Visit to a builder of robot cells that load machine tools. They want a pneumatic two-jaw parallel gripper for the robot's wrist, about 1,500 a year on a framework order, with every batch sampled against the figures below.

**Work.** Parts up to 4.3 kg, gripped from outside. Each jaw travels 4 mm and closes in 0.03 s. Total grip is 1,180 N at 6 bar, measured on 20 mm fingers. Fingers may be up to 100 mm long, and each jaw may see 1,500 N along the approach direction. If the air fails, at least 250 N of grip must remain.

**Supply and surroundings.** Air at 4 to 6.5 bar, and it must open over that whole range. Coolant mist and fine dust, up to 90 °C beside hot parts, IP40. Greasing no more often than every 1.5 million cycles.

**Room.** At most 110 mm along the jaw travel, 50 mm wide and 75 mm high, jaws open or closed. At most 700 g without fingers.

**Must fit what they already own**
- Adapter plate: four M5 on 52 x 32 mm, with 8 mm centring sleeves on a diagonal. The same pattern takes M4 screws from the jaw side.
- Side mounting: two M5 screws 52 mm apart, 38 mm above the base.
- Fingers: two M5 per jaw at 16 mm pitch with 8 mm sleeves, the inner holes 37 mm apart when closed.
- Air: M5 hose ports, or hose-free M3 ports 54 mm apart in the base.
- Their 4 mm magnetic slot switches and M8 inductive switches.

**Price.** They expect to pay about €420, so it should cost us no more than €170 to make.

We have our own turning, milling, broaching and grinding, a sheet-metal cell and a small moulding shop. Outside firms do castings, forgings, sintered parts, extrusions, springs, rubber, heat treatment and coatings.

**Design reasoning**

## What the grip has to carry

A 4.3 kg part weighs 42 N. With 590 N on each finger and a friction of 0.1, the two pads hold 2 x 0.1 x 590 = 118 N, 2.8 times the weight, which leaves something for the robot's acceleration.

The long fingers are harder on the gripper than the weight. I put the middle of the guide 53.6 mm above the base and the finger face at 67 mm. A 100 mm finger then has a lever of 113 mm, and 590 N tilts each jaw with 67 Nm. The 1,500 N pull comes on top.

## Getting the force out of a narrow body

Two horizontal pistons could push the jaws directly. Each would need 590 / 0.6 = 983 mm², a 35 mm bore. It would fit, but it takes two sets of seals and a pinion to keep the jaws together, and any holding spring would work without force gain. One vertical piston with a wedge between the jaws does the driving and the synchronising in one piece, which suits the €170.

The wedge moves 9 mm for 4 mm at each jaw, a gain of 2.25. A round bore of 1,110 mm² would be 37.6 mm across. With 6.5 mm walls for ports and switch slots, the body would be 50.6 mm wide, over the limit. An oval bore of 44.5 x 29 mm has the same area in a body 42 mm wide, and its piston cannot turn.

Closing air acts on 1,032 mm² beside the rod and gives 619 N at 6 bar. The spring adds 254 N at the closed end, where it is weakest. Without friction, 873 x 2.25 = 1,964 N reaches the jaws. With greased faces, seal drag and 20 mm fingers I estimate 1,245 N, to be tested. An 8 mm piston stroke at the same losses would leave about 1,110 N, too little.

Levers would put this force on pins. The wedge instead has a slanted groove in each side for each jaw, and each jaw has two hooks that run in them on flat faces. The worst pull is at the open end at 6.5 bar: (671 + 367) N x 2.25 over four hooks is 584 N each, or about 24 MPa on the slanted face. Wedge and jaws are case-hardened 16MnCr5, ground where they slide.

## Holding on when the air fails

A check valve would hold only as long as every seal stayed tight. A spring holds without air, so one coil spring stands round the rod: 2.9 mm wire, 23.5 mm outside, 12.2 N/mm. It pushes with 254 N closed and 367 N open.

Opening at 4 bar sets its upper limit. Air lifts with 1,110 x 0.4 = 444 N, which leaves 77 N at the open end for drag. The wire works between about 655 and 940 MPa, so it is shot-peened.

## A guide for long fingers

Ball rails would run more easily, but they cost more and dislike knocks and dust. I use plain steel ribs, three a side, in grooves of the aluminium body. One rib of the same depth would bear on 3.0 mm of flank per side. Three give 5.3 mm, even though the flanks between them are ground only on a 1.15 mm land at each tip and relieved behind it for grease. The jaw is 43.2 mm long, so 67 Nm puts about 21 MPa on the end of the ribs, where one rib would see about 37 MPa. The guide is 96 mm long, and an open jaw ends at X = 47.5 mm, still inside it.

Each flank has 0.01 mm of play. At 15 degrees that lets the jaw shift 2 x 0.01 / sin 15° = 0.08 mm sideways.

## A body that is also cylinder and guide

Both housings and the piston are 7075-T6, hard-anodised. In steel the two housings alone would weigh more than 900 g. The hard coat lets ribs, rod and seals run on the aluminium directly, with no liner, rails or bushes to buy. At 1,500 a year I mill them from bar and pay for no casting tools. The guide runs straight through the upper housing so that it can be broached.

The housings meet in a stepped joint at Z = 18 and 24.5 mm. The piston's rim runs wholly in the lower one, so its ring never crosses the joint. Four M4 screws at 3 Nm clamp with about 3 / (0.2 x 0.004) = 3.75 kN each, 15 kN in all, against 3 kN from both jaws and under 1 kN from air.

The rod runs in a bore 14.2 mm long, which takes the side load when one finger touches first. The piston stands 0.15 mm off its wall before coating, and only its quad ring touches the bore.

## Air and switches without hoses inside

Port B opens into the spring chamber. Port A goes down through a 2 mm passage to the space under the piston. Each of its two passages crosses the joint through an eye in the moulded gasket, so one piece of rubber seals cylinder and both passages. The hose-free port for B crosses the joint through an O-ring of its own. At 308 mm/s the piston drives 342 cm³/s out through 3.1 mm², about 109 m/s.

Hose ports are on both broad faces, and unused ones are plugged. A purge port on each face, plugged until it is used, can blow the guide clean.

Four magnets in the piston work the slot switches, a pair on each side so that the piston fits either way round. They are N45H for the 90 °C. M8 switches stand in slit clamps under the overhanging ends of the guide and look up through a window of 0.1 mm film at a steel target under each jaw. A small spindle sets each target over the whole stroke. No cable runs inside the body, so none has to flex.

The small plastic pieces, except the label and the film, are moulded in PA6-GF30, and the cover and the jaws' end plates are laser-cut from the same stainless sheet. The other seals, the magnets and the screws are catalogue parts.

## Building and servicing it

The jaws, with their switch targets, slide in from the ends. The wedge is lowered from above and its grooves draw them in, so the jaws need no other retainer. Then the gripper is turned over for gasket, sleeves, spring and piston. Two flats on the rod keep the piston in line while its M6 screw is tightened. The lower housing closes the cylinder, and the cover, films, brackets and end plates follow.

The rated grip depends on PTFE grease, renewed every two million cycles. Changing a jaw means opening the cylinder, the price of having so few pieces. The spring is then still squeezed by 254 / 12.2 = 20.8 mm. An M6 x 12 would have only 9 mm in the rod, and the piston would jump at whoever undoes it. The M6 x 30 has 27 mm, so 6.2 mm still hold when the spring is slack. This counts on closed jaws, so the part and the fingers come off first.

## Check against the brief

- **Size:** met. 96 x 42 x 67 mm with the jaws closed; open, their end plates make it 99 mm long. The limit is 110 x 50 x 75 mm.
- **Mass:** met, about 630 g of the 700 g allowed.
- **Stroke:** 4.0 mm at nominal sizes, not yet shown with tolerances. With 9 mm at the piston, 0.08 mm of play at the hooks and the hard coat on the stops would leave about 3.9 mm per jaw. The piston therefore moves 9.25 mm, for 9.25 x 4/9 - 0.1 = 4.0 mm; the longer stroke costs 3 N of the reserve at 4 bar. As every batch is sampled, the tolerances must be added up before release and the stroke lengthened to suit.
- **Grip of 1,180 N:** to be tested; the estimate is 1,245 N on 20 mm fingers. It falls with longer ones.
- **4.3 kg part:** to be tested with the grip; 118 N against 42 N at full grip.
- **250 N without air:** to be tested; the estimate is 330 N on 20 mm fingers, and the lower grip on longer ones is still to be worked out. At a friction of 0.1 even 330 N holds only 33 N, less than the heaviest part weighs, so such parts need shaped fingers or rougher pads.
- **Closing in 0.03 s:** to be tested.
- **Opening from 4 to 6.5 bar:** to be tested at 4 bar, where the reserve of 77 N is small.
- **100 mm fingers:** 21 MPa on the guide; wear to be tested.
- **1,500 N per jaw:** met as a static load. It averages about 3 MPa on the ribs, and at the jaw's inner end, 22 mm off its middle, it adds 10 MPa. With a long finger's 21 MPa that makes 34 MPa, where 7075-T6 yields at about 500 MPa, and the joint screws have ample clamp.
- **IP40:** met. The slot for the switch targets is 7 mm wide and 1.3 mm deep, and with open ends it would let in a 1 mm wire. A cover on the threads at each end would leave the guide open from above, as a closed jaw ends 4.5 mm inside it. Each jaw instead has a 2 mm end plate, with a tab that fills the slot to within 0.2 mm at the sides and below. The M8 switch holes open into the same slot, so the film is glued over each window and stays there with or without a switch. The widest gap left is about 0.3 mm, between jaws and cover. The plates come off to set the targets. Purge air, if connected, helps to keep dust out.
- **90 °C, coolant mist, fine dust and greasing interval:** to be tested; IP40 keeps out neither mist nor dust.
- **Mounting, finger, air and switch interfaces:** met. The base has M5 on 52 x 32 mm, open to M4 from above, with 8 mm seats on a diagonal; the side holes are 52 mm apart at Z = 38 mm. Finger threads are M5 at 16 mm with 8 mm seats, the inner ones 37 mm apart. Hose ports are M5, base ports M3 at 54 mm; switches get 4.2 mm slots and 8 mm clamps.
- **€170:** not costed, which must be done before release. One piston, bar stock, plain guides and moulded small parts serve it.

The thin places include the 0.7 mm of metal between the gasket's groove and the joint screws' threads, the 0.8 mm wall between the piston's ring groove and spring recess, and the 1.7 mm roof between the spring's seat and the wedge's well. The spring's fatigue margin, an estimated 1.2, is small too. All come from the low, narrow body and stay open: their stresses over the gripper's life have to be worked out, and walls or wire changed where they fall short.

design.py (build123d, millimetres) builds the pieces and their assembly, and ends with product, the parts list, where each made piece names the folder of its shop programs. Its other words: bodies: what moves as one, the first standing still; joins: how the copies of a body hold; joints: a tree, each at 0 in the pose drawn; stops: copies that meet at the end of a range; loops: pins that close a linkage; springs: their two ends; order: each copy with the way it comes from, and how far; show: about six seconds of the product at work; stands: false if it is held, hung or bolted down; mounted: what a wall, door or bench holds; along: threaded on before the wire is fixed; carries: the load of its use; yearly: how many are made in a year; spec: the ratings, loads, sizes and flows of such a product; aside: pushed off its place meanwhile; drives: what moves each axis; tools: tool points with their payload. Part 1 of 2:

FILE: design.py
"""Pneumatic two-jaw parallel gripper, size 80, short stroke, closed by a spring.

The pieces are drawn in the gripper's own frame: X is the jaw travel, Y the width and
Z the piston axis, with Z = 0 on the base and the jaws closed. The air ports face -Y.
"""
import math

from build123d import *


# Body
BODY_L, BODY_W, GUIDE_L = 63, 42, 96
SPLIT_Z, STEP_Z, SHOULDER_Z, TOP_Z = 18, 24.5, 38, 66
CORNER_L, CORNER_W, TOP_CHAMFER = 8.5, 3.8, 3.5
RELIEF, RELIEF_Z = 0.2, 46  # keeps a side mounting plate off the guide
FACET_H, FACET_ANGLE = 0.7, 30  # a narrow facet softens the foot of each long chamfer
LEAD_IN, EDGE = 0.3, 0.2
ANODISE = 0.025  # hard coat on both housings and the piston, which are drawn without it
GROWTH = ANODISE / 2  # so much of the coat stands on each face
TAP_DRILL = {2: 1.6, 2.5: 2.05, 3: 2.5, 4: 3.3, 5: 4.2, 6: 5}
PITCH = {2: 0.4, 2.5: 0.45, 3: 0.5, 4: 0.7, 5: 0.8, 6: 1}
DRILL_POINT = 140

# Stepped joint of the two housings
TONGUE_L, TONGUE_PLAY = 42.4, 0.15
BULGE_X, BULGE_Y = 24.2, 15.2  # the tongue's ends swell round the bore
TONGUE_GAP = 0.1  # the shoulders seat first, after coating and with both steps at their limits
BASE_SCREW_X, BASE_SCREW_Y, BASE_SCREW_L, BASE_SCREW_THREAD = 14.5, 17.3, 30, 14
NOTCH_W, NOTCH_DEPTH = 8, 3
BASE_SCREW_HOLE, BASE_THREAD, BASE_DRILLED = 4.3, 9.8, 11.5

# Moulded gasket, squeezed 21% in a closed groove of the housing, with an eye round each passage of port A
GASKET_W, GASKET_H, GASKET_R, GASKET_PLAY = 1.1, 1.3, 0.4, 0.05  # play to the groove's outer wall
GLAND_OUT, GLAND_W, GLAND_DEPTH, GLAND_EYE_D = 1.4, 1.6, 0.95, 4.6  # its outer wall lies so far outside the bore
EYE_D, EYE_BORE, EYE_BLEND = 4.3, 2.3, 0.6

# Mounting: M5 and centring sleeves of 8, from the base, the top and the side
MOUNT_X, MOUNT_Y, MOUNT_THREAD = 26, 16, 12
TOP_BORE_D, TOP_BORE_Z = 7.4, 45  # for ISO 4762 M4 heads
TOP_THREAD = 16.5  # the housing's M5 run up into the cross holes
SEAT_D, SEAT_DEPTH = 8, 2.5  # H7, for centring sleeves of 8 h6
BARE_SEAT_D = SEAT_D + 2 * GROWTH  # as bored in the housings; the coat brings it to size
SLEEVE_D, SLEEVE_BORE, SLEEVE_L = 7.98, 5.3, 4.8
CROSS_Z, CROSS_D, CROSS_BORE_D, CROSS_BORE_DEPTH = 38, 5.2, 9, 9  # for ISO 4762 M5
END_HOLE_Y, END_HOLE_Z, END_THREAD, END_DRILLED = 12, 46.7, 5, 6.5  # M2.5 for a dust cover, dished to clear the end plates

# Multi-tooth guide
CHANNEL_W, FLOOR_Z = 15, 47.5
RIB_Z, RIB_PITCH, RIB_COUNT, RIB_FLANK = 49.8, 3.8, 3, 15
GROOVE_MOUTH, GROOVE_W = 2.5, 21.2
GUIDE_PLAY = 0.01  # on each flank of the coated guide; the hardened ribs are ground to it, and their tips run clear
CAM_SLOT_W, CAM_SLOT_Z = 7, 46.2

# Base jaws; fingers go on two M5 with centring sleeves of 8
JAW_W, JAW_RIB_W, JAW_Z0, JAW_Z1 = 14.6, 21, 47.7, 67
JAW_X0, JAW_X1, JAW_STEP_X, JAW_STEP_Z = 0.3, 43.5, 13.7, 64.5
FINGER_X, FINGER_PITCH, FINGER_THREAD, FINGER_DRILLED = 18.5, 16, 11, 12.4
JAW_STROKE = 4
# The top and bottom flanks are ground in full. Between the ribs the wheel reaches a land at each tip;
# the rest of those flanks is relieved, and holds grease
RIB_LAND, RIB_RELIEF = 1.15, 0.1
RIB_PLAY, LAND_Y = GUIDE_PLAY + GROWTH, JAW_RIB_W / 2 - RIB_LAND

# Wedge hook; X sizes hold at the top of its head
SLOPE = 4 / 9
PISTON_STROKE = 9.25  # 0.25 more than the slope asks for, to make up for the hooks' play and the coat on the stops
WEDGE_W, WEB_W, WEDGE_Z0, WEDGE_Z1, WEDGE_L = 11.4, 5, 46.5, 55.3, 25.4
CORE_X, HOOK_T, SLIDE_T = 2, 3.6, 3.6
HOOK_PLAY, SIDE_PLAY, BACK_PLAY = 0.04, 0.2, 0.3
FLARE_H = 0.6  # the grooves open out toward the hooks
ROD_BORE, ROD_PLAY, ROD_Z0, ROD_THREAD, ROD_DRILLED = 10, 0.06, 13.5, 28.5, 30.5  # so deep that the piston screw holds until the spring is slack
ROD_D = ROD_BORE - ROD_PLAY
TANG_D, TANG_W, TANG_L, TANG_PLAY = 9.3, 8, 3, 0.06  # two flats clock the piston to the wedge
SOCKET_D, SOCKET_R, SOCKET_MOUTH = 9.7, 1.3, 0.9
CONE_L = 1.2  # from the tang up to the rod, 15 degrees, to pass the rings
WELL_L, WELL_W, WELL_R, WELL_Z = 31, 12, 3.2, CAM_SLOT_Z  # the wedge dips into it

# Cylinder and piston
BORE_L, BORE_W, BORE_Z0, BORE_Z1 = 44.5, 29, 4, 40.5
MOUTH_L, MOUTH_ANGLE = 1.5, 15  # lead-in for the piston's ring
MOUTH_FLARE = MOUTH_L * math.tan(math.radians(MOUTH_ANGLE))
CHAMBER_INSET = 1  # the spring chamber is narrower than the bore, and leaves the gasket's groove its inner wall
PISTON_PLAY, PISTON_Z0, PISTON_Z1 = 0.15, 4.5, 15  # the rod's long bore takes side loads, and keeps the piston off the wall
HUB_D, HUB_Z, RECESS_D, RECESS_Z = 15, 22.75, 24.2, 6.5
HUB_ROOT_R = 1  # the recess's floor bends to and fro here at every stroke
BOSS_D, BOSS_Z = 14.4, HUB_Z + PISTON_STROKE  # the hub stops on the boss under the roof
PISTON_SCREW_Z, PISTON_SCREW_L, PISTON_SCREW_HOLE, PISTON_SCREW_BORE = 10.5, 30, 6.4, 10.5
QUAD_CORD, QUAD_Z, QUAD_GROOVE_W, QUAD_GROOVE_DEPTH = 1.78, 8, 2.2, 1.6  # depth from the bore: 10% squeeze, for little drag
ROD_RING_D, ROD_RING_CORD, ROD_RING_Z, ROD_GROOVE_W = 9.5, 1.5, 38.8, 2
ROD_GROOVE_D = ROD_RING_D + 2 * ROD_RING_CORD
HUB_RING_Z = 20.3  # a second ring of that size shuts the way past the piston screw
MAGNET_D, MAGNET_T, MAGNET_X, MAGNET_Y, MAGNET_GLUE = 4, 5, 9.9, 11.2, 0.1  # N45H, for 90 C, magnetised along; a pair on each side, so the piston fits either way round

# Closing spring with ground ends, seated in the piston and in the roof: 12.2 N/mm, 254 N closed and 367 N open
# Shot-peened, it works between 655 and 940 MPa, with a safety of 1.2 for millions of strokes
# Open, it is 3.4 off solid, and leaves 77 N of the 444 N that 4 bar give for the seals' drag
SPRING = {"wire": 2.9, "outer": 23.5, "active_coils": 6.75, "free_length": 58.8}
SPRING_SEAT_D, SPRING_SEAT_Z = 24.6, 44.5
SPRING_L = SPRING_SEAT_Z - RECESS_Z

# Air: port A (+X) opens, port B (-X) closes; main and purge ports M5, direct ports M3
PORT_X, PORT_Z, PORT_THREAD, PORT_DRILLED = 20, 30, 6.6, 9.5
PURGE_Z, PURGE_DRILLED, PURGE_WAY = 54, 8, 12
PLUG_L, PLUG_SUNK = 5, 0.3
DIRECT_X, DIRECT_SEAT_D, DIRECT_SEAT_DEPTH, DIRECT_THREAD, DIRECT_PLUG_L = 27, 5, 0.7, 4.6, 3
WAY_D, WAY_X, WAY_Y = 2, 19.5, 12.3  # from both ports A down to the floor
GALLERY_D, GALLERY_H = 16, 2  # an undercut in the bore joins each chamber's three ports
GALLERY_CENTRES = [(16, -5.8), (18.5, 0), (16, 5.8)]
WAY_RING_D, WAY_RING_CORD, WAY_RING_DEPTH = 2.5, 1, 0.8

# C-slots for magnetic switches of 4, and the stop in one of them
SLOT_X, SLOT_W, SLOT_DEPTH, SLOT_Z = 3, 3.2, 3.6, 49.8
SLOT_D, SLOT_IN, SLOT_DRILL_Z = 4.2, 2.25, 48
SLOT_Y = SLOT_IN - BODY_W / 2
STOP_L, STOP_Z, STOP_D, STOP_W, STOP_H, STOP_SCREW_L = 6, 25.3, 3.9, 2.9, 2, 4
STOP_LIFT = (math.sqrt(SLOT_D ** 2 - SLOT_W ** 2) - math.sqrt(STOP_D ** 2 - SLOT_W ** 2)) / 2  # its screw jacks it against the lips

# Top cover and label
COVER_L, COVER_W, COVER_R, COVER_T, COVER_Z, COVER_PLAY = 24.5, 27.2, 3.6, 2, 64.8, 0.25
COVER_SCREW_X, COVER_SCREW_Y, COVER_SCREW_L, COVER_HOLE, COVER_SINK = 8.5, 10, 6, 2.7, 5.6
COVER_THREAD, COVER_DRILLED = 4.7, 5.4
LABEL_X, LABEL_Z, LABEL_L, LABEL_W, LABEL_T, LABEL_DEPTH, LABEL_PLAY = 20.5, 54, 24, 9.4, 0.3, 0.4, 0.2

# Brackets for M8 inductive switches
SENSOR_X, SENSOR_D, SENSOR_HOLE, SCALLOP_R = 37, 8, 8.2, 6.8
WINDOW_D, WINDOW_Z, FILM_T = 6.2, 45.7, 0.1  # a film on this shoulder shuts the window; the switch's rim stops on it, 0.9 under the target
BRACKET_T, BRACKET_W, BRACKET_H, BRACKET_R, BRACKET_Z = 11.5, 20.2, 16, 0.8, 29.8
BRACKET_SCREW_Y, BRACKET_PITCH, BRACKET_HOLE, BRACKET_BORE, BRACKET_BORE_DEPTH = 6.4, 7.4, 3.3, 6, 3.1  # for ISO 4762 M3
BRACKET_SCREW_L, BRACKET_THREAD, BRACKET_DRILLED = 14, 6.4, 7.3
CLAMP_SCREW_L, CLAMP_THREAD, CLAMP_DRILLED = 12, 5, 5.8  # with room to close the slit
SLIT_W, DRAFT = 1, 0.6

# Switch cams: a spindle moves the carrier, and the holder's screw locks the spindle
POCKET_W, POCKET_Z, POCKET_X, POCKET_R = 9.6, 52.9, 22, 1.6
CAM_Y, CAM_Z, CAM_PLAY = 2.1, 50.2, 0.2
SPINDLE_L, SPINDLE_HOLE, SPINDLE_SEAT, SPINDLE_HEAD = 12, 2.2, 1.5, 2
LOCK_SCREW_L, LOCK_HOLE, LOCK_THREAD, LOCK_DRILLED = 20, 2.9, 4, 4.8
HOLDER_X = POCKET_X - SPINDLE_SEAT + SPINDLE_L + SPINDLE_HEAD
HOLDER_L, HOLDER_W, HOLDER_H = 4.5, 9.5, 4.7  # the pocket's walls keep it square
INSERT_D, CARRIER_L = 3, 4
TARGET_L, TARGET_W, TARGET_T, KEY_W = 9, 6, 1.2, 2.6
SWITCH_POINTS = (0.5, 3.5)  # jaw travel at which each target's edge passes its switch; they can be set over the whole stroke
CARRIER_X = [SENSOR_X - TARGET_L - travel for travel in SWITCH_POINTS]

# End plates of the jaws, of the cover's sheet and with its screws; a tab on each fills the cam slot
PLATE_W, PLATE_Z1, PLATE_SCREW_Y, PLATE_SCREW_Z = 14, 61, 3.5, 57

LOW = (Align.CENTER, Align.CENTER, Align.MIN)
CORNERS = [(1, 1), (-1, 1), (-1, -1), (1, -1)]
MOUNTS = [(sx * MOUNT_X, sy * MOUNT_Y) for sx, sy in CORNERS]
BASE_SEATS = MOUNTS[::2]
SLEEVES = MOUNTS[:2]  # both on one long side, so the spring housing goes on one way only
BASE_SCREWS = [(sx * BASE_SCREW_X, sy * BASE_SCREW_Y) for sx, sy in CORNERS]
COVER_SCREWS = [(sx * COVER_SCREW_X, sy * COVER_SCREW_Y) for sx, sy in CORNERS]
BRACKET_SCREWS = [(BRACKET_SCREW_Y, side * BRACKET_PITCH / 2) for side in (-1, 1)]
WAYS = [(WAY_X, -WAY_Y), (WAY_X, WAY_Y)]
SLOTS = [(-SLOT_X, SLOT_Y), (SLOT_X, SLOT_Y)]
MAGNETS = [(sx * MAGNET_X, sy * MAGNET_Y) for sx, sy in CORNERS]
RIB_LEVELS = [RIB_Z + k * RIB_PITCH for k in range(RIB_COUNT)]
FINGER_HOLES = [FINGER_X, FINGER_X + FINGER_PITCH]
UP, DOWN, PORT_FACE, PLUG_FACE = (0, 0, 1), (0, 0, -1), (0, -1, 0), (0, 1, 0)


def facing(point, normal):
    """A place on a face, with its z along the face's outward normal."""
    return Location(Plane(point, z_dir=normal))


def hole(*steps, mouth=LEAD_IN, point=False):
    """The room of a hole that runs down from z = 0: a (diameter, depth) for each step."""
    radius = steps[0][0] / 2
    outline, z = [(0, 0), (radius + mouth, 0)], -mouth
    for d, depth in steps:
        outline += [(d / 2, z), (d / 2, -depth)]
        z = -depth
    outline.append((0, z - point * steps[-1][0] / 2 / math.tan(math.radians(DRILL_POINT / 2))))
    with BuildPart() as room:
        with BuildSketch(Plane.XZ):
            Polygon(*dict.fromkeys(outline), align=None)
        revolve(axis=Axis.Z)
    return room.part


def tapped(size, thread, drilled, mouth=EDGE):
    """A blind tapped hole."""
    return hole((size, thread), (TAP_DRILL[size], drilled), mouth=mouth, point=True)


def cut(room, *places):
    """Takes a hole out of the part at each place."""
    with Locations(*places):
        add(room, mode=Mode.SUBTRACT)


def oval(inset=0.0):
    """The cylinder's section, smaller all round by inset."""
    with BuildSketch() as section:
        SlotOverall(BORE_L - 2 * inset, BORE_W - 2 * inset)
    return section.sketch


def tongue(play=0.0):
    """The plan of the spring housing's tongue, longer at each end by play."""
    x, y = TONGUE_L / 2 + play, BODY_W / 2
    with BuildSketch() as plan:
        with BuildLine():
            Polyline((-x, BULGE_Y), (-x, y), (x, y), (x, BULGE_Y))
            ThreePointArc((x, BULGE_Y), (BULGE_X + play, 0), (x, -BULGE_Y))
            Polyline((x, -BULGE_Y), (x, -y), (-x, -y), (-x, -BULGE_Y))
            ThreePointArc((-x, -BULGE_Y), (-BULGE_X - play, 0), (-x, BULGE_Y))
        make_face()
    return plan.sketch


def ring_with_eyes(outset, width, eye_d):
    """The plan of the gasket, or of its groove: a band whose outer edge lies outset round the bore, and a disc on each passage."""
    with BuildSketch() as plan:
        add(oval(-outset))
        add(oval(width - outset), mode=Mode.SUBTRACT)
        with Locations(*WAYS):
            Circle(eye_d / 2)
        fillet([corner for corner in plan.face().outer_wire().vertices() if any(abs(math.dist((corner.X, corner.Y), eye) - eye_d / 2) < 1e-3 for eye in WAYS)], EYE_BLEND)
    return plan.sketch


def rib_half_height(y, play=0.0):
    """Half the height of a guide groove at y; with play, of the rib that runs in it."""
    flank = math.radians(RIB_FLANK)
    return GROOVE_MOUTH / 2 - (y - CHANNEL_W / 2) * math.tan(flank) - play / math.cos(flank)


def guide_outline(width, over_ribs, z0, z1, play=0.0):
    """The corners (y, z) of the toothed section that the channel and the jaws share."""
    side = [(width / 2, z0)]
    for z in RIB_LEVELS:
        side += [(y / 2, z + way * rib_half_height(y / 2, play)) for y, way in ((width, -1), (over_ribs, -1), (over_ribs, 1), (width, 1))]
    side.append((width / 2, z1))
    return side + [(-y, z) for y, z in reversed(side)]


def channel_outline():
    """The corners (y, z) of the guide channel with the cam slot in its floor, from one top edge round to the other."""
    teeth = guide_outline(CHANNEL_W, GROOVE_W, FLOOR_Z, TOP_Z)
    side = [(CAM_SLOT_W / 2, CAM_SLOT_Z), (CAM_SLOT_W / 2, FLOOR_Z), *teeth[:len(teeth) // 2]]
    return [(-y, z) for y, z in reversed(side)] + side


def slant(x, z):
    """Where the wedge face that passes x at the top of the head lies at height z."""
    return x + (WEDGE_Z1 - z) * SLOPE


def slanted_strip(x0, x1, z0, z1):
    """The corners (x, z) of the strip between two wedge faces."""
    return [(slant(x0, z0), z0), (slant(x1, z0), z0), (slant(x1, z1), z1), (slant(x0, z1), z1)]


def groove_outline(stock=0.0):
    """The corners (x, z) of one of the wedge's grooves, flared at its lower mouth; stock is left on each flank."""
    sides = [[(slant(x + way * LEAD_IN, WEDGE_Z0), WEDGE_Z0), *[(slant(x - way * stock, z), z) for z in (WEDGE_Z0 + FLARE_H, WEDGE_Z1)]]
             for x, way in ((CORE_X, -1), (CORE_X + HOOK_T, 1))]
    return sides[1] + sides[0][::-1]


def head_outline():
    """The plan of the housing's head, with its four cut corners."""
    x, y = GUIDE_L / 2, BODY_W / 2
    end = [(x - CORNER_L, -y), (x, CORNER_W - y), (x, y - CORNER_W), (x - CORNER_L, y)]
    return end + [(-u, -v) for u, v in end]


def make_housing():
    """Hard-anodised body with the jaw guide on top and the spring chamber below."""
    y, foot, lean = BODY_W / 2, TOP_Z - TOP_CHAMFER, math.tan(math.radians(FACET_ANGLE))
    facet_in = FACET_H * lean / (1 - lean)
    with BuildPart() as housing:
        # T-shaped body
        with BuildSketch(Plane.XY.offset(SPLIT_Z)):
            Rectangle(BODY_L, BODY_W)
        extrude(amount=SHOULDER_Z - SPLIT_Z)
        chamfer(housing.faces().sort_by(Axis.Z)[0].edges(), EDGE)
        with BuildSketch(Plane.XY.offset(SHOULDER_Z)):
            Polygon(*head_outline(), align=None)
        extrude(amount=TOP_Z - SHOULDER_Z)
        with BuildSketch(Plane.YZ):
            Polygon((y, foot - FACET_H), (y, TOP_Z), (y - TOP_CHAMFER, TOP_Z), (y - facet_in, foot + facet_in), align=None)
            mirror(about=Plane.YZ)
            with Locations((y, RELIEF_Z)):
                Rectangle(RELIEF, TOP_Z - RELIEF_Z, align=(Align.MAX, Align.MIN))
        extrude(amount=GUIDE_L / 2, both=True, mode=Mode.SUBTRACT)

        # Guide channel and cam slot, with a lead-in at both mouths; the wedge's well and the cover's seat
        with BuildSketch(Plane.YZ):
            Polygon(*channel_outline(), align=None)
        extrude(amount=GUIDE_L / 2, both=True, mode=Mode.SUBTRACT)
        rims = housing.edges(Select.LAST)
        chamfer([edge for edge in rims if abs(edge.center().X) > GUIDE_L / 2 - EDGE and abs(edge.center().Y) < GROOVE_W / 2 + EDGE and edge.center().Z > SHOULDER_Z], LEAD_IN)
        with BuildSketch(Plane.YZ):
            with Locations((0, TOP_Z)):
                Trapezoid(CHANNEL_W + 2 * LEAD_IN, 2 * LEAD_IN, 45, rotation=180, align=(Align.CENTER, Align.MIN))
        extrude(amount=GUIDE_L / 2, both=True, mode=Mode.SUBTRACT)
        with BuildSketch(Plane.XY.offset(WELL_Z)):
            RectangleRounded(WELL_L, WELL_W, WELL_R)
        extrude(amount=FLOOR_Z - WELL_Z, mode=Mode.SUBTRACT)
        with BuildSketch(Plane.XY.offset(COVER_Z)):
            RectangleRounded(COVER_L + 2 * COVER_PLAY, COVER_W + 2 * COVER_PLAY, COVER_R + COVER_PLAY)
        extrude(amount=TOP_Z - COVER_Z, mode=Mode.SUBTRACT)
        cut(tapped(2.5, COVER_THREAD, COVER_DRILLED), *[(u, v, COVER_Z) for u, v in COVER_SCREWS])

        # Recess for the tongue, the gasket's groove, and the spring chamber with the spring's seat and the rod's boss
        with BuildSketch(Plane.XY.offset(SPLIT_Z)):
            add(tongue(TONGUE_PLAY))
        extrude(amount=STEP_Z - SPLIT_Z, mode=Mode.SUBTRACT)
        with BuildSketch(Plane.XY.offset(STEP_Z)):
            add(ring_with_eyes(GLAND_OUT, GLAND_W, GLAND_EYE_D))
        extrude(amount=GLAND_DEPTH, mode=Mode.SUBTRACT)
        with BuildSketch(Plane.XY.offset(STEP_Z)):
            add(oval(CHAMBER_INSET))
        extrude(amount=BORE_Z1 - STEP_Z, mode=Mode.SUBTRACT)
        cut(hole((SPRING_SEAT_D, SPRING_SEAT_Z - BORE_Z1)), facing((0, 0, BORE_Z1), DOWN))
        with Locations((0, 0, BOSS_Z)):
            Cylinder(BOSS_D / 2, SPRING_SEAT_Z - BOSS_Z, align=LOW)
        cut(hole((ROD_BORE, WELL_Z - BOSS_Z)), (0, 0, WELL_Z))
        with Locations((0, 0, ROD_RING_Z)):
            Cylinder(ROD_GROOVE_D / 2, ROD_GROOVE_W, mode=Mode.SUBTRACT)
        cut(tapped(4, BASE_THREAD, BASE_DRILLED, mouth=EDGE / 2), *[facing((u, v, STEP_Z), DOWN) for u, v in BASE_SCREWS])

        # Mounting holes
        cut(hole((TOP_BORE_D, TOP_Z - TOP_BORE_Z), (TAP_DRILL[5], TOP_Z - SPLIT_Z)), *[(u, v, TOP_Z) for u, v in MOUNTS])
        cut(hole((5, TOP_THREAD), mouth=EDGE), *[facing((u, v, SPLIT_Z), DOWN) for u, v in MOUNTS])
        cut(hole((BARE_SEAT_D, SEAT_DEPTH), mouth=EDGE), *[facing((u, v, SPLIT_Z), DOWN) for u, v in SLEEVES])
        for side in (1, -1):
            cut(hole((CROSS_BORE_D, CROSS_BORE_DEPTH), (CROSS_D, BODY_W), mouth=EDGE), facing((side * MOUNT_X, -y, CROSS_Z), PORT_FACE))
            cut(hole((BARE_SEAT_D, SEAT_DEPTH)), facing((side * MOUNT_X, y, CROSS_Z), PLUG_FACE))

        # Air ports on both broad faces, and their passages
        for way, v, purge_v in ((PORT_FACE, -y, -y), (PLUG_FACE, y, y - RELIEF)):
            cut(tapped(5, PORT_THREAD, PORT_DRILLED), *[facing((side * PORT_X, v, PORT_Z), way) for side in (1, -1)])
            cut(tapped(5, PORT_THREAD, PURGE_DRILLED), facing((0, purge_v, PURGE_Z), way))
            cut(hole((WAY_D, PURGE_WAY), mouth=0, point=True), facing((0, purge_v, PURGE_Z), way))
        cut(hole((WAY_D, PORT_Z - STEP_Z), mouth=0, point=True), *[facing((u, v, STEP_Z), DOWN) for u, v in WAYS])
        cut(hole((WAY_D, PORT_Z + GALLERY_H / 2 - SPLIT_Z), mouth=0, point=True), facing((-DIRECT_X, 0, SPLIT_Z), DOWN))
        with Locations(*[(-u, v, PORT_Z) for u, v in GALLERY_CENTRES]):
            Cylinder(GALLERY_D / 2, GALLERY_H, mode=Mode.SUBTRACT)

        # Sensor slots and the label's recess
        cut(hole((SLOT_D, SLOT_DRILL_Z - STEP_Z), mouth=0, point=True), *[facing((u, v, STEP_Z), DOWN) for u, v in SLOTS])
        with BuildSketch(Plane.XZ.offset(y)):
            with Locations(*[(u, (SPLIT_Z + SLOT_Z) / 2) for u, _ in SLOTS]):
                SlotCenterToCenter(SLOT_Z - SPLIT_Z, SLOT_W, rotation=90)
        extrude(amount=-SLOT_DEPTH, mode=Mode.SUBTRACT)
        with BuildSketch(Plane.XZ.offset(y)):
            with Locations((LABEL_X, LABEL_Z)):
                SlotOverall(LABEL_L + 2 * LABEL_PLAY, LABEL_W + 2 * LABEL_PLAY)
        extrude(amount=-LABEL_DEPTH, mode=Mode.SUBTRACT)
        port_face = housing.faces().filter_by(Plane.XZ).group_by(Axis.Y)[0].sort_by(SortBy.AREA)[-1]
        chamfer(port_face.inner_wires().sort_by(SortBy.LENGTH)[-1].edges(), EDGE)

        # Both ends: the switch's hole with its stop and window, and threads for the bracket and a dust cover
        for side in (1, -1):
            cut(hole((SENSOR_HOLE, WINDOW_Z - SHOULDER_Z), (WINDOW_D, FLOOR_Z - SHOULDER_Z)), facing((side * SENSOR_X, 0, SHOULDER_Z), DOWN))
            cut(tapped(3, BRACKET_THREAD, BRACKET_DRILLED), *[facing((side * BODY_L / 2, v, BRACKET_Z + w), (side, 0, 0)) for v, w in BRACKET_SCREWS])
            cut(tapped(3, CLAMP_THREAD, CLAMP_DRILLED), facing((side * BODY_L / 2, -BRACKET_SCREW_Y, BRACKET_Z), (side, 0, 0)))
            cut(tapped(2.5, END_THREAD, END_DRILLED), *[facing((side * GUIDE_L / 2, v, END_HOLE_Z), (side, 0, 0)) for v in (END_HOLE_Y, -END_HOLE_Y)])
    return housing.part


def make_spring_housing():
    """The deep cover that closes the cylinder; the piston runs in its bore."""
    land_z = STEP_Z - TONGUE_GAP
    with BuildPart() as cover:
        # Block and tongue; the gasket seals on the tongue's top
        Box(BODY_L, BODY_W, SPLIT_Z, align=LOW)
        chamfer(cover.edges().filter_by(Axis.Y).group_by(Axis.Z)[-1] + cover.faces().sort_by(Axis.Z)[0].edges(), EDGE)
        with BuildSketch(Plane.XY.offset(SPLIT_Z)):
            add(tongue())
        extrude(amount=land_z - SPLIT_Z)
        chamfer(cover.faces().sort_by(Axis.Z)[-1].edges(), LEAD_IN)

        # Oval bore, with a long lead-in for the piston's ring
        with BuildSketch(Plane.XY.offset(BORE_Z0)):
            add(oval())
        extrude(amount=land_z - BORE_Z0, mode=Mode.SUBTRACT)
        land = cover.faces().sort_by(Axis.Z)[-1]
        chamfer(land.inner_wires()[0].edges(), MOUTH_FLARE, MOUTH_L, reference=land)

        # Air passages and direct ports
        with Locations(*[(u, v, BORE_Z0) for u, v in GALLERY_CENTRES]):
            Cylinder(GALLERY_D / 2, GALLERY_H, align=LOW, mode=Mode.SUBTRACT)
        cut(hole((WAY_D, land_z - BORE_Z0 - GALLERY_H / 2), mouth=0, point=True), *[(u, v, land_z) for u, v in WAYS])
        port = hole((DIRECT_SEAT_D, DIRECT_SEAT_DEPTH), (3, DIRECT_THREAD), (TAP_DRILL[3], BORE_Z0 + GALLERY_H), mouth=0, point=True)
        cut(port, *[facing((side * DIRECT_X, 0, 0), DOWN) for side in (1, -1)])
        cut(hole((WAY_RING_D + 2 * WAY_RING_CORD, WAY_RING_DEPTH), (WAY_D, SPLIT_Z - BORE_Z0), mouth=0), (-DIRECT_X, 0, SPLIT_Z))

        # Screw holes, with notches for the low heads
        cut(hole((BASE_SCREW_HOLE, STEP_Z), mouth=0), *[(u, v, STEP_Z) for u, v in BASE_SCREWS])
        with BuildSketch():
            with Locations(*[(u, v + math.copysign(NOTCH_W / 2, v)) for u, v in BASE_SCREWS]):
                SlotCenterToCenter(NOTCH_W, NOTCH_W, rotation=90)
        extrude(amount=NOTCH_DEPTH, mode=Mode.SUBTRACT)

        # Mounting threads; sleeve seats on a diagonal of the base, and along one side of the joint
        cut(hole((5, MOUNT_THREAD), (TAP_DRILL[5], SPLIT_Z), mouth=EDGE), *[facing((u, v, 0), DOWN) for u, v in MOUNTS])
        cut(hole((BARE_SEAT_D, SEAT_DEPTH), mouth=EDGE), *[facing((u, v, 0), DOWN) for u, v in BASE_SEATS], *[(u, v, SPLIT_Z) for u, v in SLEEVES])

        # Sensor slots, and scallops for the inductive switches' plugs
        with BuildSketch():
            with Locations(*SLOTS):
                Circle(SLOT_D / 2)
            with Locations(*[(u, -BODY_W / 2) for u, _ in SLOTS]):
                Rectangle(SLOT_W, 2 * SLOT_DEPTH)
            with Locations((SENSOR_X, 0), (-SENSOR_X, 0)):
                Circle(SCALLOP_R)
        extrude(amount=STEP_Z, mode=Mode.SUBTRACT)
    return cover.part


def jaw_outline(play=RIB_PLAY):
    """The corners (y, z) of a jaw's section."""
    return guide_outline(JAW_W, JAW_RIB_W, JAW_Z0, JAW_Z1, play)


def make_jaw():
    """Case-hardened base jaw: three ground ribs a side, and two slanted hooks in its inner end."""
    with BuildPart() as jaw:
        with BuildSketch(Plane.YZ.offset(JAW_X0)):
            Polygon(*jaw_outline(), align=None)
        extrude(amount=JAW_X1 - JAW_X0)

        # Pocket for the switch cam, and a lead-in all round both ends
        with BuildSketch(Plane.XY.offset(JAW_Z0)):
            with Locations((JAW_X1, 0)):
                RectangleRounded(2 * (JAW_X1 - POCKET_X), POCKET_W, POCKET_R)
        extrude(amount=POCKET_Z - JAW_Z0, mode=Mode.SUBTRACT)
        ends = jaw.faces().sort_by(Axis.X)
        chamfer(ends[0].edges() + ends[-1].edges(), LEAD_IN)

        # Grease reliefs between the ribs
        with BuildSketch(Plane.YZ):
            with Locations((0, RIB_LEVELS[1])):
                Rectangle(2 * LAND_Y, RIB_LEVELS[-1] - RIB_LEVELS[0])
            Polygon(*jaw_outline(RIB_PLAY + RIB_RELIEF), align=None, mode=Mode.SUBTRACT)
        extrude(amount=JAW_X1, mode=Mode.SUBTRACT)

        # Step under the cover
        with Locations((0, 0, JAW_STEP_Z)):
            Box(2 * JAW_STEP_X, JAW_RIB_W, JAW_Z1 - JAW_STEP_Z, align=LOW, mode=Mode.SUBTRACT)
        chamfer(jaw.faces().sort_by(Axis.Z)[-1].edges().sort_by(Axis.X)[:-1], LEAD_IN)

        # Slanted recess: room for the wedge's core, web and slide
        inner, outer, back = CORE_X + HOOK_PLAY, CORE_X + HOOK_T - HOOK_PLAY, CORE_X + HOOK_T + SLIDE_T + BACK_PLAY
        for x0, x1, width in ((-back, inner, WEDGE_W), (inner, outer, WEB_W), (outer, back, WEDGE_W)):
            with BuildSketch(Plane.XZ):
                Polygon(*slanted_strip(x0, x1, JAW_Z0, JAW_STEP_Z), align=None)
            extrude(amount=width / 2 + SIDE_PLAY, both=True, mode=Mode.SUBTRACT)

        # Finger threads with sleeve seats
        cut(hole((SEAT_D, SEAT_DEPTH), (5, FINGER_THREAD), (TAP_DRILL[5], FINGER_DRILLED), mouth=EDGE, point=True), *[(x, 0, JAW_Z1) for x in FINGER_HOLES])

        # The lock screw's thread and the spindle's seat, in the pocket's wall
        cut(tapped(2.5, LOCK_THREAD, LOCK_DRILLED, mouth=LEAD_IN), facing((POCKET_X, CAM_Y, CAM_Z), (1, 0, 0)))
        cut(hole((SPINDLE_HOLE, SPINDLE_SEAT)), facing((POCKET_X, -CAM_Y, CAM_Z), (1, 0, 0)))

        # Threads for the end plate
        cut(tapped(2.5, COVER_THREAD, COVER_DRILLED), *[facing((JAW_X1, v, PLATE_SCREW_Z), (1, 0, 0)) for v in (PLATE_SCREW_Y, -PLATE_SCREW_Y)])
    return jaw.part


def wedge_outline():
    """The corners (x, z) of the wedge's roof-shaped head."""
    top = CORE_X + HOOK_T + SLIDE_T
    side = [(WEDGE_L / 2, WEDGE_Z0), (WEDGE_L / 2, WEDGE_Z1 - (WEDGE_L / 2 - top) / SLOPE), (top, WEDGE_Z1)]
    return side + [(-x, z) for x, z in reversed(side)]


def rod_profile():
    """The corners (r, z) of the rod, from the tang's end up to the head."""
    tang_z = ROD_Z0 + TANG_L
    return [(TANG_D / 2 - LEAD_IN, ROD_Z0), (TANG_D / 2, ROD_Z0 + LEAD_IN), (TANG_D / 2, tang_z + LEAD_IN), (ROD_D / 2, tang_z + LEAD_IN + CONE_L), (ROD_D / 2, WEDGE_Z0)]


def make_wedge_hook():
    """Roof-shaped head with a slanted groove for each of the jaws' hooks, on its rod."""
    with BuildPart() as wedge:
        with BuildSketch(Plane.XZ):
            Polygon(*wedge_outline(), align=None)
        extrude(amount=WEDGE_W / 2, both=True)
        chamfer(wedge.faces().sort_by(Axis.Z)[0].edges().filter_by(Axis.X), LEAD_IN)
        for side in (1, -1):
            with BuildSketch(Plane.XZ.offset(side * WEB_W / 2)):
                Polygon(*groove_outline(), align=None)
                mirror(about=Plane.YZ)
            extrude(amount=WEDGE_W, dir=(0, -side, 0), mode=Mode.SUBTRACT)

        # Rod, with the two flats of its tang
        with BuildSketch(Plane.XZ):
            Polygon((0, ROD_Z0), *rod_profile(), (0, WEDGE_Z0), align=None)
        revolve(axis=Axis.Z)
        with Locations(*[(0, side * (TANG_W + TANG_D) / 2, ROD_Z0) for side in (1, -1)]):
            Box(TANG_D, TANG_D, TANG_L + LEAD_IN, align=LOW, mode=Mode.SUBTRACT)
        cut(tapped(6, ROD_THREAD, ROD_DRILLED), facing((0, 0, ROD_Z0), DOWN))
    return wedge.part


def socket_plan():
    """The plan of the piston's socket for the tang; only its two flats fit."""
    with BuildSketch() as plan:
        Circle(SOCKET_D / 2)
        Rectangle(2 * SOCKET_D, TANG_W + TANG_PLAY, mode=Mode.INTERSECT)
        fillet(plan.vertices().filter_by(lambda corner: abs(corner.Y) > EDGE), SOCKET_R)
    return plan.sketch


def make_piston():
    """Oval piston; its recess seats the spring, its hub and pad end the stroke."""
    with BuildPart() as piston:
        with BuildSketch(Plane.XY.offset(PISTON_Z0)):
            add(oval(PISTON_PLAY))
        extrude(amount=PISTON_Z1 - PISTON_Z0)
        chamfer(piston.faces().filter_by(Plane.XY).edges(), LEAD_IN)
        with BuildSketch(Plane.XY.offset(QUAD_Z)):
            add(oval())
            add(oval(QUAD_GROOVE_DEPTH), mode=Mode.SUBTRACT)
        extrude(amount=QUAD_GROOVE_W / 2, both=True, mode=Mode.SUBTRACT)
        cut(hole((RECESS_D, PISTON_Z1 - RECESS_Z), mouth=0), (0, 0, PISTON_Z1))
        cut(hole((MAGNET_D + MAGNET_GLUE, MAGNET_T + MAGNET_GLUE), mouth=0), *[(u, v, PISTON_Z1) for u, v in MAGNETS])
        with Locations((0, 0, BORE_Z0)):
            Cylinder(HUB_D / 2, HUB_Z - BORE_Z0, align=LOW)
        fillet(piston.edges(Select.NEW).filter_by_position(Axis.Z, RECESS_Z - EDGE, RECESS_Z + EDGE), HUB_ROOT_R)
        chamfer(piston.faces().sort_by(Axis.Z)[-1].edges(), LEAD_IN)

        # The rod's seat with its ring, and below it the socket for the tang
        cut(hole((ROD_BORE, HUB_Z - ROD_Z0 - TANG_L), (PISTON_SCREW_HOLE, HUB_Z - PISTON_SCREW_Z)), (0, 0, HUB_Z))
        with BuildSketch(Plane.XY.offset(ROD_Z0)):
            add(socket_plan())
        extrude(amount=TANG_L, mode=Mode.SUBTRACT)
        cut(hole((TANG_W, TANG_L), mouth=SOCKET_MOUTH), (0, 0, ROD_Z0 + TANG_L))
        with Locations((0, 0, HUB_RING_Z)):
            Cylinder(ROD_GROOVE_D / 2, ROD_GROOVE_W, mode=Mode.SUBTRACT)
        cut(hole((PISTON_SCREW_BORE, PISTON_SCREW_Z - BORE_Z0)), facing((0, 0, BORE_Z0), DOWN))
    return piston.part


def make_gasket():
    """Round-edged ring about the bore, with an eye for each of the two passages of port A."""
    with BuildPart() as gasket:
        with BuildSketch():
            add(ring_with_eyes(GLAND_OUT - GASKET_PLAY, GASKET_W, EYE_D))
            with Locations(*WAYS):
                Circle(EYE_BORE / 2, mode=Mode.SUBTRACT)
        extrude(amount=GASKET_H / 2, both=True)
        fillet(gasket.faces().filter_by(Plane.XY).edges(), GASKET_R)
    return gasket.part


def make_top_cover():
    """Brushed plate over the wedge."""
    with BuildPart() as cover:
        with BuildSketch():
            RectangleRounded(COVER_L, COVER_W, COVER_R)
        extrude(amount=COVER_T)
        cut(hole((COVER_HOLE, COVER_T), mouth=(COVER_SINK - COVER_HOLE) / 2), *[(u, v, COVER_T) for u, v in COVER_SCREWS])
    return cover.part


def make_end_plate():
    """Closes the jaw's outer end; its tab fills the cam slot. Its screws run along Z."""
    with BuildPart() as plate:
        with BuildSketch():
            with Locations((0, JAW_Z0 - CAM_Z)):
                Rectangle(PLATE_W, PLATE_Z1 - JAW_Z0, align=(Align.CENTER, Align.MIN))
                Rectangle(CAM_SLOT_W - 2 * CAM_PLAY, JAW_Z0 - CAM_SLOT_Z - CAM_PLAY, align=(Align.CENTER, Align.MAX))
        extrude(amount=COVER_T)
        cut(hole((COVER_HOLE, COVER_T), mouth=(COVER_SINK - COVER_HOLE) / 2), *[(v, PLATE_SCREW_Z - CAM_Z, COVER_T) for v in (PLATE_SCREW_Y, -PLATE_SCREW_Y)])
    return plate.part


def make_centring_sleeve():
    """Locates the spring housing on the housing."""
    with BuildPart() as sleeve:
        Cylinder(SLEEVE_D / 2, SLEEVE_L, align=LOW)
        chamfer(sleeve.edges().filter_by(GeomType.CIRCLE), LEAD_IN)
        cut(hole((SLEEVE_BORE, SLEEVE_L), mouth=0), (0, 0, SLEEVE_L))
    return sleeve.part


def bracket_block():
    """The bracket's drafted outside; its back is z = 0 and its bore runs along X."""
    with BuildPart() as block:
        with BuildSketch():
            RectangleRounded(BRACKET_H, BRACKET_W, BRACKET_R)
        extrude(amount=BRACKET_T, taper=DRAFT)
    return block.part


def bracket_bore():
    """The room of the switch's bore and of the slit that lets it close."""
    with BuildPart() as room:
        with BuildSketch(Plane.YZ):
            with Locations((0, SENSOR_X - BODY_L / 2)):
                Circle(SENSOR_D / 2)
                Rectangle(BRACKET_W / 2, SLIT_W, align=(Align.MAX, Align.CENTER))
        extrude(amount=BRACKET_H / 2, both=True)
    return room.part


def make_sensor_bracket():
    """Slit clamp for an M8 inductive switch: two screws fix it, a third closes it on the switch."""
    with BuildPart() as bracket:
        add(bracket_block())
        add(bracket_bore(), mode=Mode.SUBTRACT)
        screw_hole = hole((BRACKET_BORE, BRACKET_BORE_DEPTH), (BRACKET_HOLE, BRACKET_T), mouth=0)
        cut(screw_hole, (0, -BRACKET_SCREW_Y, BRACKET_T), *[(w, v, BRACKET_T) for v, w in BRACKET_SCREWS])
    return bracket.part


def make_switch_window():
    """Film that shuts the way from an inductive switch's hole into the guide."""
    with BuildPart() as window:
        Cylinder(SENSOR_D / 2, FILM_T, align=LOW)
    return window.part


def make_cam_holder():
    """Bears on the spindle's head; the lock screw draws it tight. Its screws run along Z."""
    with BuildPart() as holder:
        with BuildSketch():
            Rectangle(HOLDER_W, HOLDER_H)
        extrude(amount=HOLDER_L)
        chamfer(holder.faces().sort_by(Axis.Z)[0].edges(), LEAD_IN)
        cut(hole((LOCK_HOLE, HOLDER_L)), (CAM_Y, 0, HOLDER_L))
        cut(hole((SPINDLE_HOLE, HOLDER_L)), (-CAM_Y, 0, HOLDER_L))  # way for the spindle's key
    return holder.part


def make_cam_carrier():
    """Rides on the spindle by a moulded-in brass insert; a key below locates the target."""
    with BuildPart() as carrier:
        with BuildSketch():
            Rectangle(POCKET_W - 2 * CAM_PLAY, 2 * (CAM_Z - JAW_Z0))
            with Locations((-CAM_Y, 0)):
                Circle(INSERT_D / 2, mode=Mode.SUBTRACT)
            with Locations((0, JAW_Z0 - CAM_Z)):
                Rectangle(KEY_W - 2 * CAM_PLAY, TARGET_T, align=(Align.CENTER, Align.MAX))
        extrude(amount=CARRIER_L)
        cut(hole((LOCK_HOLE, CARRIER_L)), (CAM_Y, 0, CARRIER_L))
    return carrier.part


def make_cam_target():
    """Steel flag that passes over the inductive switch."""
    with BuildPart() as target:
        with BuildSketch():
            Rectangle(TARGET_L, TARGET_W, align=(Align.MIN, Align.CENTER))
            Rectangle(CARRIER_L + CAM_PLAY, KEY_W, align=(Align.MIN, Align.CENTER), mode=Mode.SUBTRACT)
        extrude(amount=TARGET_T)
    return target.part


def slot_stop_blank():
    """The slot stop before it is tapped; it lies along X, with its neck toward +Z."""
    with BuildPart() as stop:
        with BuildSketch(Plane.YZ):
            Circle(STOP_D / 2)
            Rectangle(STOP_W, STOP_H, align=(Align.CENTER, Align.MIN))
        extrude(amount=STOP_L / 2, both=True)
    return stop.part


def make_slot_stop():
    """Sets the depth of a magnetic switch in its slot."""
    with BuildPart() as stop:
        add(slot_stop_blank())
        cut(hole((2, STOP_H + STOP_D / 2), mouth=0), (0, 0, STOP_H))
    return stop.part


def make_label():
    """Type label, without its print."""
    with BuildPart() as label:
        with BuildSketch():
            SlotOverall(LABEL_L, LABEL_W)
        extrude(amount=LABEL_T)
    return label.part


def make_closing_spring():
    """The coil spring at its fitted length."""
    with BuildPart() as spring:
        with BuildSketch():
            Circle(SPRING["outer"] / 2)
            Circle(SPRING["outer"] / 2 - SPRING["wire"], mode=Mode.SUBTRACT)
        extrude(amount=SPRING_L)
    return spring.part


# Bought parts

def make_quad_ring():
    """Four-lobed ring as it lies in the piston's groove, before the bore squeezes it."""
    inset = QUAD_GROOVE_DEPTH - QUAD_CORD / 2
    with BuildPart() as ring:
        with BuildSketch(Plane.YZ):
            with Locations((BORE_W / 2 - inset, 0)):
                RectangleRounded(QUAD_CORD, QUAD_CORD, QUAD_CORD / 5)
                with PolarLocations(0.6 * QUAD_CORD, 4):
                    Circle(QUAD_CORD / 5, mode=Mode.SUBTRACT)
        sweep(path=oval(inset).wire())
    return ring.part


def make_o_ring(bore, cord):
    with BuildPart() as ring:
        Torus((bore + cord) / 2, cord / 2)
    return ring.part


def make_screw(d, length, head_d, head_h, key, sunk=False):
    """Socket screw with its shank toward -z; a sunk head or a set screw ends at z = 0."""
    tip, top = 0.1 * d, 0 if sunk else head_h
    if sunk:
        head = [(d / 2, -head_h), (head_d / 2, 0)]
    else:
        head = [(d / 2, 0), (head_d / 2, 0), (head_d / 2, head_h - tip), (head_d / 2 - tip, head_h)]
    with BuildPart() as screw:
        with BuildSketch(Plane.XZ):
            Polygon(*dict.fromkeys([(0, -length), (d / 2 - tip, -length), (d / 2, tip - length), *head, (0, top)]), align=None)
        revolve(axis=Axis.Z)
        with BuildSketch(Plane.XY.offset(top)):
            RegularPolygon(key / 2, 6, major_radius=False)
        extrude(amount=-0.45 * d, mode=Mode.SUBTRACT)
    return screw.part


def make_set_screw(d, length, key):
    return make_screw(d, length, d, 0, key, sunk=True)


def make_insert():
    with BuildPart() as insert:
        with BuildSketch():
            Circle(INSERT_D / 2)
            Circle(1, mode=Mode.SUBTRACT)
        extrude(amount=-CARRIER_L)
    return insert.part


def make_magnet():
    with BuildPart() as magnet:
        Cylinder(MAGNET_D / 2, MAGNET_T, align=LOW)
    return magnet.part


POSE = Location(Plane((0, 0, GUIDE_L / 2), x_dir=(0, 0, 1), z_dir=(0, -1, 0)))


def way(x, y, z):
    return [-y, -z, x]


def at(x, y, z):
    return way(x + GUIDE_L / 2, y, z)

if __name__ == "__main__":
    jaw, bracket, sleeve, magnet = make_jaw(), make_sensor_bracket(), make_centring_sleeve(), make_magnet()
    holder, carrier, target, insert = make_cam_holder(), make_cam_carrier(), make_cam_target(), make_insert()
    base_screw = make_screw(4, BASE_SCREW_L, 7, 2.8, 2.5)
    cover_screw = make_screw(2.5, COVER_SCREW_L, COVER_SINK, 1.55, 1.5, sunk=True)
    bracket_screw, clamp_screw = make_screw(3, BRACKET_SCREW_L, 5.5, 3, 2.5), make_screw(3, CLAMP_SCREW_L, 5.5, 3, 2.5)
    spindle, lock_screw = make_screw(2, SPINDLE_L, 3.8, SPINDLE_HEAD, 1.5), make_screw(2.5, LOCK_SCREW_L, 4.5, 2.5, 2)
    plug, direct_plug = make_set_screw(5, PLUG_L, 2.5), make_set_screw(3, DIRECT_PLUG_L, 1.5)
    rod_ring = make_o_ring(ROD_RING_D, ROD_RING_CORD)
    plate, film = make_end_plate(), make_switch_window()

    jaws = [POSE, POSE * Rot(0, 0, 180)]
    cams = [place * Location(Plane((0, 0, CAM_Z), x_dir=(0, 1, 0), z_dir=(1, 0, 0))) for place in jaws]
    ends = [POSE * Location(Plane((side * BODY_L / 2, 0, BRACKET_Z), x_dir=(0, 0, -side), z_dir=(side, 0, 0))) for side in (1, -1)]
    head_seat, plug_y = BRACKET_T - BRACKET_BORE_DEPTH, BODY_W / 2 - PLUG_SUNK
    plugs = [facing((side * PORT_X, plug_y, PORT_Z), PLUG_FACE) for side in (1, -1)]
    plugs += [facing((0, plug_y - RELIEF, PURGE_Z), PLUG_FACE), facing((0, -plug_y, PURGE_Z), PORT_FACE)]
    stop = POSE * Location(Plane((SLOT_X, SLOT_Y, STOP_Z), x_dir=UP, z_dir=PORT_FACE))

    assembly = Compound(children=[
        POSE * make_housing(),  # Housing-1
        POSE * make_spring_housing(),  # Spring housing-1
        *[place * jaw for place in jaws],  # Base jaw
        POSE * make_wedge_hook(),  # Wedge hook-1
        POSE * make_piston(),  # Piston-1
        POSE * facing((0, 0, PISTON_SCREW_Z), DOWN) * make_screw(6, PISTON_SCREW_L, 10, 6, 5),  # Piston screw-1
        POSE * Pos(0, 0, QUAD_Z) * make_quad_ring(),  # Piston seal-1
        *[POSE * Pos(x, y, PISTON_Z1 - MAGNET_T - MAGNET_GLUE) * magnet for x, y in MAGNETS],  # Magnet
        POSE * Pos(0, 0, RECESS_Z) * make_closing_spring(),  # Closing spring-1
        *[POSE * Pos(0, 0, z) * rod_ring for z in (ROD_RING_Z, HUB_RING_Z)],  # Rod seal
        POSE * Pos(0, 0, STEP_Z + (GLAND_DEPTH - TONGUE_GAP) / 2) * make_gasket(),  # Gasket-1
        POSE * Pos(-DIRECT_X, 0, SPLIT_Z - WAY_RING_DEPTH / 2) * make_o_ring(WAY_RING_D, WAY_RING_CORD),  # Passage seal-1
        *[POSE * Pos(x, y, SPLIT_Z - SEAT_DEPTH) * sleeve for x, y in SLEEVES],  # Centring sleeve
        *[POSE * facing((x, y, NOTCH_DEPTH), DOWN) * base_screw for x, y in BASE_SCREWS],  # Base screw
        POSE * Pos(0, 0, COVER_Z) * make_top_cover(),  # Top cover-1
        *[POSE * Pos(x, y, COVER_Z + COVER_T) * cover_screw for x, y in COVER_SCREWS],  # Cover screw
        *[place * Pos(0, 0, JAW_X1) * plate for place in cams],  # End plate
        *[place * Pos(v, PLATE_SCREW_Z - CAM_Z, JAW_X1 + COVER_T) * cover_screw for place in cams for v in (PLATE_SCREW_Y, -PLATE_SCREW_Y)],  # Plate screw
        *[POSE * Pos(side * SENSOR_X, 0, WINDOW_Z - FILM_T) * film for side in (1, -1)],  # Switch window
        *[place * bracket for place in ends],  # Sensor bracket
        *[place * Pos(w, v, head_seat) * bracket_screw for place in ends for v, w in BRACKET_SCREWS],  # Bracket screw
        *[place * Pos(0, -BRACKET_SCREW_Y, head_seat) * clamp_screw for place in ends],  # Clamp screw
        *[place * Pos(0, 0, HOLDER_X) * holder for place in cams],  # Cam holder
        *[place * Pos(0, 0, x) * carrier for place, x in zip(cams, CARRIER_X)],  # Cam carrier
        *[place * Pos(-CAM_Y, 0, x) * Rot(180, 0, 0) * insert for place, x in zip(cams, CARRIER_X)],  # Cam insert
        *[place * Pos(x, 0, JAW_Z0 - TARGET_T) * target for place, x in zip(jaws, CARRIER_X)],  # Cam target
        *[place * Pos(-CAM_Y, 0, HOLDER_X - SPINDLE_HEAD) * spindle for place in cams],  # Cam spindle
        *[place * Pos(CAM_Y, 0, HOLDER_X + HOLDER_L) * lock_screw for place in cams],  # Cam lock screw
        *[POSE * place * plug for place in plugs],  # Port plug
        *[POSE * facing((side * DIRECT_X, 0, DIRECT_SEAT_DEPTH), DOWN) * direct_plug for side in (1, -1)],  # Direct port plug
        stop * Pos(0, 0, STOP_LIFT) * make_slot_stop(),  # Slot stop-1
        stop * Pos(0, 0, STOP_SCREW_L - SLOT_D / 2) * make_set_screw(2, STOP_SCREW_L, 0.9),  # Stop screw-1
        POSE * Location(Plane((LABEL_X, LABEL_DEPTH - BODY_W / 2, LABEL_Z), x_dir=(1, 0, 0), z_dir=PORT_FACE)) * make_label(),  # Label-1
    ])


def copies(name, count):
    return [f"{name}-{k + 1}" for k in range(count)]


def put(names, direction, travel):
    return {"put": [names] if isinstance(names, str) else names, "from": way(*direction), "travel": travel}


def greased(step, where):
    """A step before which these faces get a film of grease."""
    return {**step, "grease": f"{GREASE}: {where}"}


def jaw_steps(n, side):
    """A jaw gets its cam, and slides into the guide from its end."""
    out = (side, 0, 0)
    cam = [{"put": [f"Cam carrier-{n}"]}, put(f"Cam insert-{n}", (-side, 0, 0), 6), put(f"Cam target-{n}", DOWN, 5), put(f"Cam spindle-{n}", out, 15)]
    steps = [{"put": [f"Base jaw-{n}"]}, {"group": f"cam {n}", "steps": cam}, put(f"@cam {n}", out, 25), put(f"Cam holder-{n}", out, 15), put(f"Cam lock screw-{n}", out, 30)]
    return [{"group": f"jaw {n}", "steps": steps}, greased(put(f"@jaw {n}", out, 50), "ribs, hooks and the guide's grooves")]


def bracket_steps(n, side):
    """A film shuts the switch's window, and a bracket is screwed to its end of the housing."""
    out = (side, 0, 0)
    return [put(f"Switch window-{n}", DOWN, 15), put(f"Sensor bracket-{n}", out, 20),
            put([f"Bracket screw-{2 * n - 1}", f"Bracket screw-{2 * n}", f"Clamp screw-{n}"], out, 25)]


def plate_steps(n, side):
    """An end plate is screwed to its jaw, once the switch target is set."""
    out = (side, 0, 0)
    return [put(f"End plate-{n}", out, 15), put([f"Plate screw-{2 * n - 1}", f"Plate screw-{2 * n}"], out, 15)]


GREASE = "PTFE grease, NLGI 2, without molybdenum disulphide"  # the rated grip needs it; it is renewed every two million cycles
CAM_PIECES = ["Base jaw", "Cam holder", "Cam carrier", "Cam insert", "Cam target", "Cam spindle", "Cam lock screw"]
CLOSING_AREA = (BORE_L - BORE_W) * BORE_W + math.pi * (BORE_W ** 2 - ROD_D ** 2) / 4
AIR_BAR, MOST_BAR, CLOSING_TIME = 6, 6.5, 0.03
GRIP_NEWTONS, PULL_NEWTONS, FINGER_L = 1180, 1500, 100  # both jaws' closing forces summed; the most along Z on each jaw; the longest finger
PISTON_NEWTONS = round(CLOSING_AREA * AIR_BAR / 10)
OLIVE = "#8f8358 hard anodised"

product = {
    "name": "Pneumatic two-jaw parallel gripper, size 80, short stroke, spring-closing",
    "yearly": 1500,
    "pieces": {
        "Housing": {"folder": "housing", "material": "aluminium 7075-T6", "finish": OLIVE},
        "Spring housing": {"folder": "spring_housing", "material": "aluminium 7075-T6", "finish": OLIVE},
        "Base jaw": {"folder": "base_jaw", "material": "case-hardening steel 16MnCr5", "finish": "blackened steel"},
        "Wedge hook": {"folder": "wedge_hook", "material": "case-hardening steel 16MnCr5", "finish": "steel"},
        "Piston": {"folder": "piston", "material": "aluminium 7075-T6", "finish": OLIVE},
        "Closing spring": {"folder": "closing_spring", "material": "spring steel", "finish": "steel"},
        "Gasket": {"folder": "gasket", "material": "rubber NBR", "finish": "brown rubber"},
        "Centring sleeve": {"folder": "centring_sleeve", "material": "stainless steel 303", "finish": "stainless steel"},
        "Top cover": {"folder": "top_cover", "material": "stainless steel 304", "finish": "stainless steel"},
        "End plate": {"folder": "end_plate", "material": "stainless steel 304", "finish": "stainless steel"},
        "Switch window": {"folder": "switch_window", "material": "PET", "finish": "black plastic"},
        "Sensor bracket": {"folder": "sensor_bracket", "material": "PA6-GF30", "finish": "black plastic"},
        "Cam holder": {"folder": "cam_holder", "material": "aluminium 7075-T6", "finish": "aluminium"},
        "Cam carrier": {"folder": "cam_carrier", "material": "PA6-GF30", "finish": "black plastic"},
        "Cam target": {"folder": "cam_target", "material": "steel DC01", "finish": "zinc steel"},
        "Slot stop": {"folder": "slot_stop", "material": "PA6-GF30", "finish": "black plastic"},
        "Label": {"folder": "label", "material": "PET", "finish": "#1b2466 plastic"},
        "Piston seal": {"bought": "quad ring 34.65 x 1.78, NBR 70", "material": "rubber NBR", "finish": "black rubber", "grams": 0.4},
        "Rod seal": {"bought": f"ORING {ROD_RING_D}x{ROD_RING_CORD}", "material": "rubber NBR"},
        "Passage seal": {"bought": f"ORING {WAY_RING_D}x{WAY_RING_CORD}", "material": "rubber NBR"},
        "Magnet": {"bought": f"MAGNET {MAGNET_D}x{MAGNET_T}"},
        "Piston screw": {"bought": f"ISO4762 M6x{PISTON_SCREW_L}", "finish": "blackened steel"},  # 8 N m
        "Base screw": {"bought": f"DIN 7984 M4x{BASE_SCREW_L} low-head socket screw", "material": "steel", "finish": "blackened steel", "grams": 3.3,
                       "threads": [{"male": True, "d": 4, "pitch": PITCH[4], "from": [0, 0, BASE_SCREW_THREAD - BASE_SCREW_L], "to": [0, 0, -BASE_SCREW_L]}]},
        "Cover screw": {"bought": f"ISO10642 M2.5x{COVER_SCREW_L}", "finish": "stainless steel"},
        "Plate screw": {"bought": f"ISO10642 M2.5x{COVER_SCREW_L}", "finish": "stainless steel"},
        "Bracket screw": {"bought": f"ISO4762 M3x{BRACKET_SCREW_L}", "finish": "stainless steel"},
        "Clamp screw": {"bought": f"ISO4762 M3x{CLAMP_SCREW_L}", "finish": "stainless steel"},  # only snug until a switch is fitted
        "Cam insert": {"bought": f"INSERT M2x{CARRIER_L}"},
        "Cam spindle": {"bought": f"ISO4762 M2x{SPINDLE_L}"},
        "Cam lock screw": {"bought": f"ISO4762 M2.5x{LOCK_SCREW_L}", "finish": "blackened steel"},  # 0.25 N m
        "Port plug": {"bought": f"ISO4026 M5x{PLUG_L}", "finish": "stainless steel"},
        "Direct port plug": {"bought": f"ISO4026 M3x{DIRECT_PLUG_L}", "finish": "stainless steel"},
        "Stop screw": {"bought": f"ISO4026 M2x{STOP_SCREW_L}", "finish": "stainless steel"},
    },
    "bodies": {
        "body": ["Housing-1"],
        "piston": ["Piston-1", "Wedge hook-1", "Piston screw-1", "Piston seal-1", "Rod seal-2", *copies("Magnet", len(MAGNETS))],
        "jaw 1": [*[f"{name}-1" for name in CAM_PIECES], "End plate-1", "Plate screw-1", "Plate screw-2"],
        "jaw 2": [*[f"{name}-2" for name in CAM_PIECES], "End plate-2", "Plate screw-3", "Plate screw-4"],
    },
    "joins": [
        *[[name, "Piston-1", "glue"] for name in copies("Magnet", len(MAGNETS))],
        *[[f"Cam insert-{n}", f"Cam carrier-{n}", "overmould"] for n in (1, 2)],
        *[[f"Cam target-{n}", f"Cam carrier-{n}", "glue"] for n in (1, 2)],
        ["Label-1", "Housing-1", "glue"],
        *[[f"Switch window-{n}", "Housing-1", "glue"] for n in (1, 2)],
    ],
    "joints": [
        {"name": "piston", "type": "slide", "on": "body", "moves": "piston", "at": at(0, 0, ROD_RING_Z), "axis": way(*UP), "range": [0, PISTON_STROKE]},
        *[{"name": f"jaw {n}", "type": "slide", "on": "body", "moves": f"jaw {n}", "at": at(side * FINGER_X, 0, RIB_LEVELS[1]), "axis": way(side, 0, 0), "range": [0, PISTON_STROKE * SLOPE]}
          for n, side in ((1, 1), (2, -1))],
    ],
    "loops": [{"type": "slot", "between": ["piston", f"jaw {n}"], "at": at(side * slant(CORE_X + HOOK_T / 2, RIB_LEVELS[1]), 0, RIB_LEVELS[1]),
               "axis": way(0, 1, 0), "along": way(-side * SLOPE, 0, 1)} for n, side in ((1, 1), (2, -1))],
    "stops": [
        {"joint": "piston", "at": 0, "between": ["Piston-1", "Spring housing-1"]},
        {"joint": "piston", "at": PISTON_STROKE, "between": ["Piston-1", "Housing-1"]},
    ],
    "springs": [{"copy": "Closing spring-1", "from": ["piston", at(0, 0, RECESS_Z)], "to": ["body", at(0, 0, SPRING_SEAT_Z)]}],
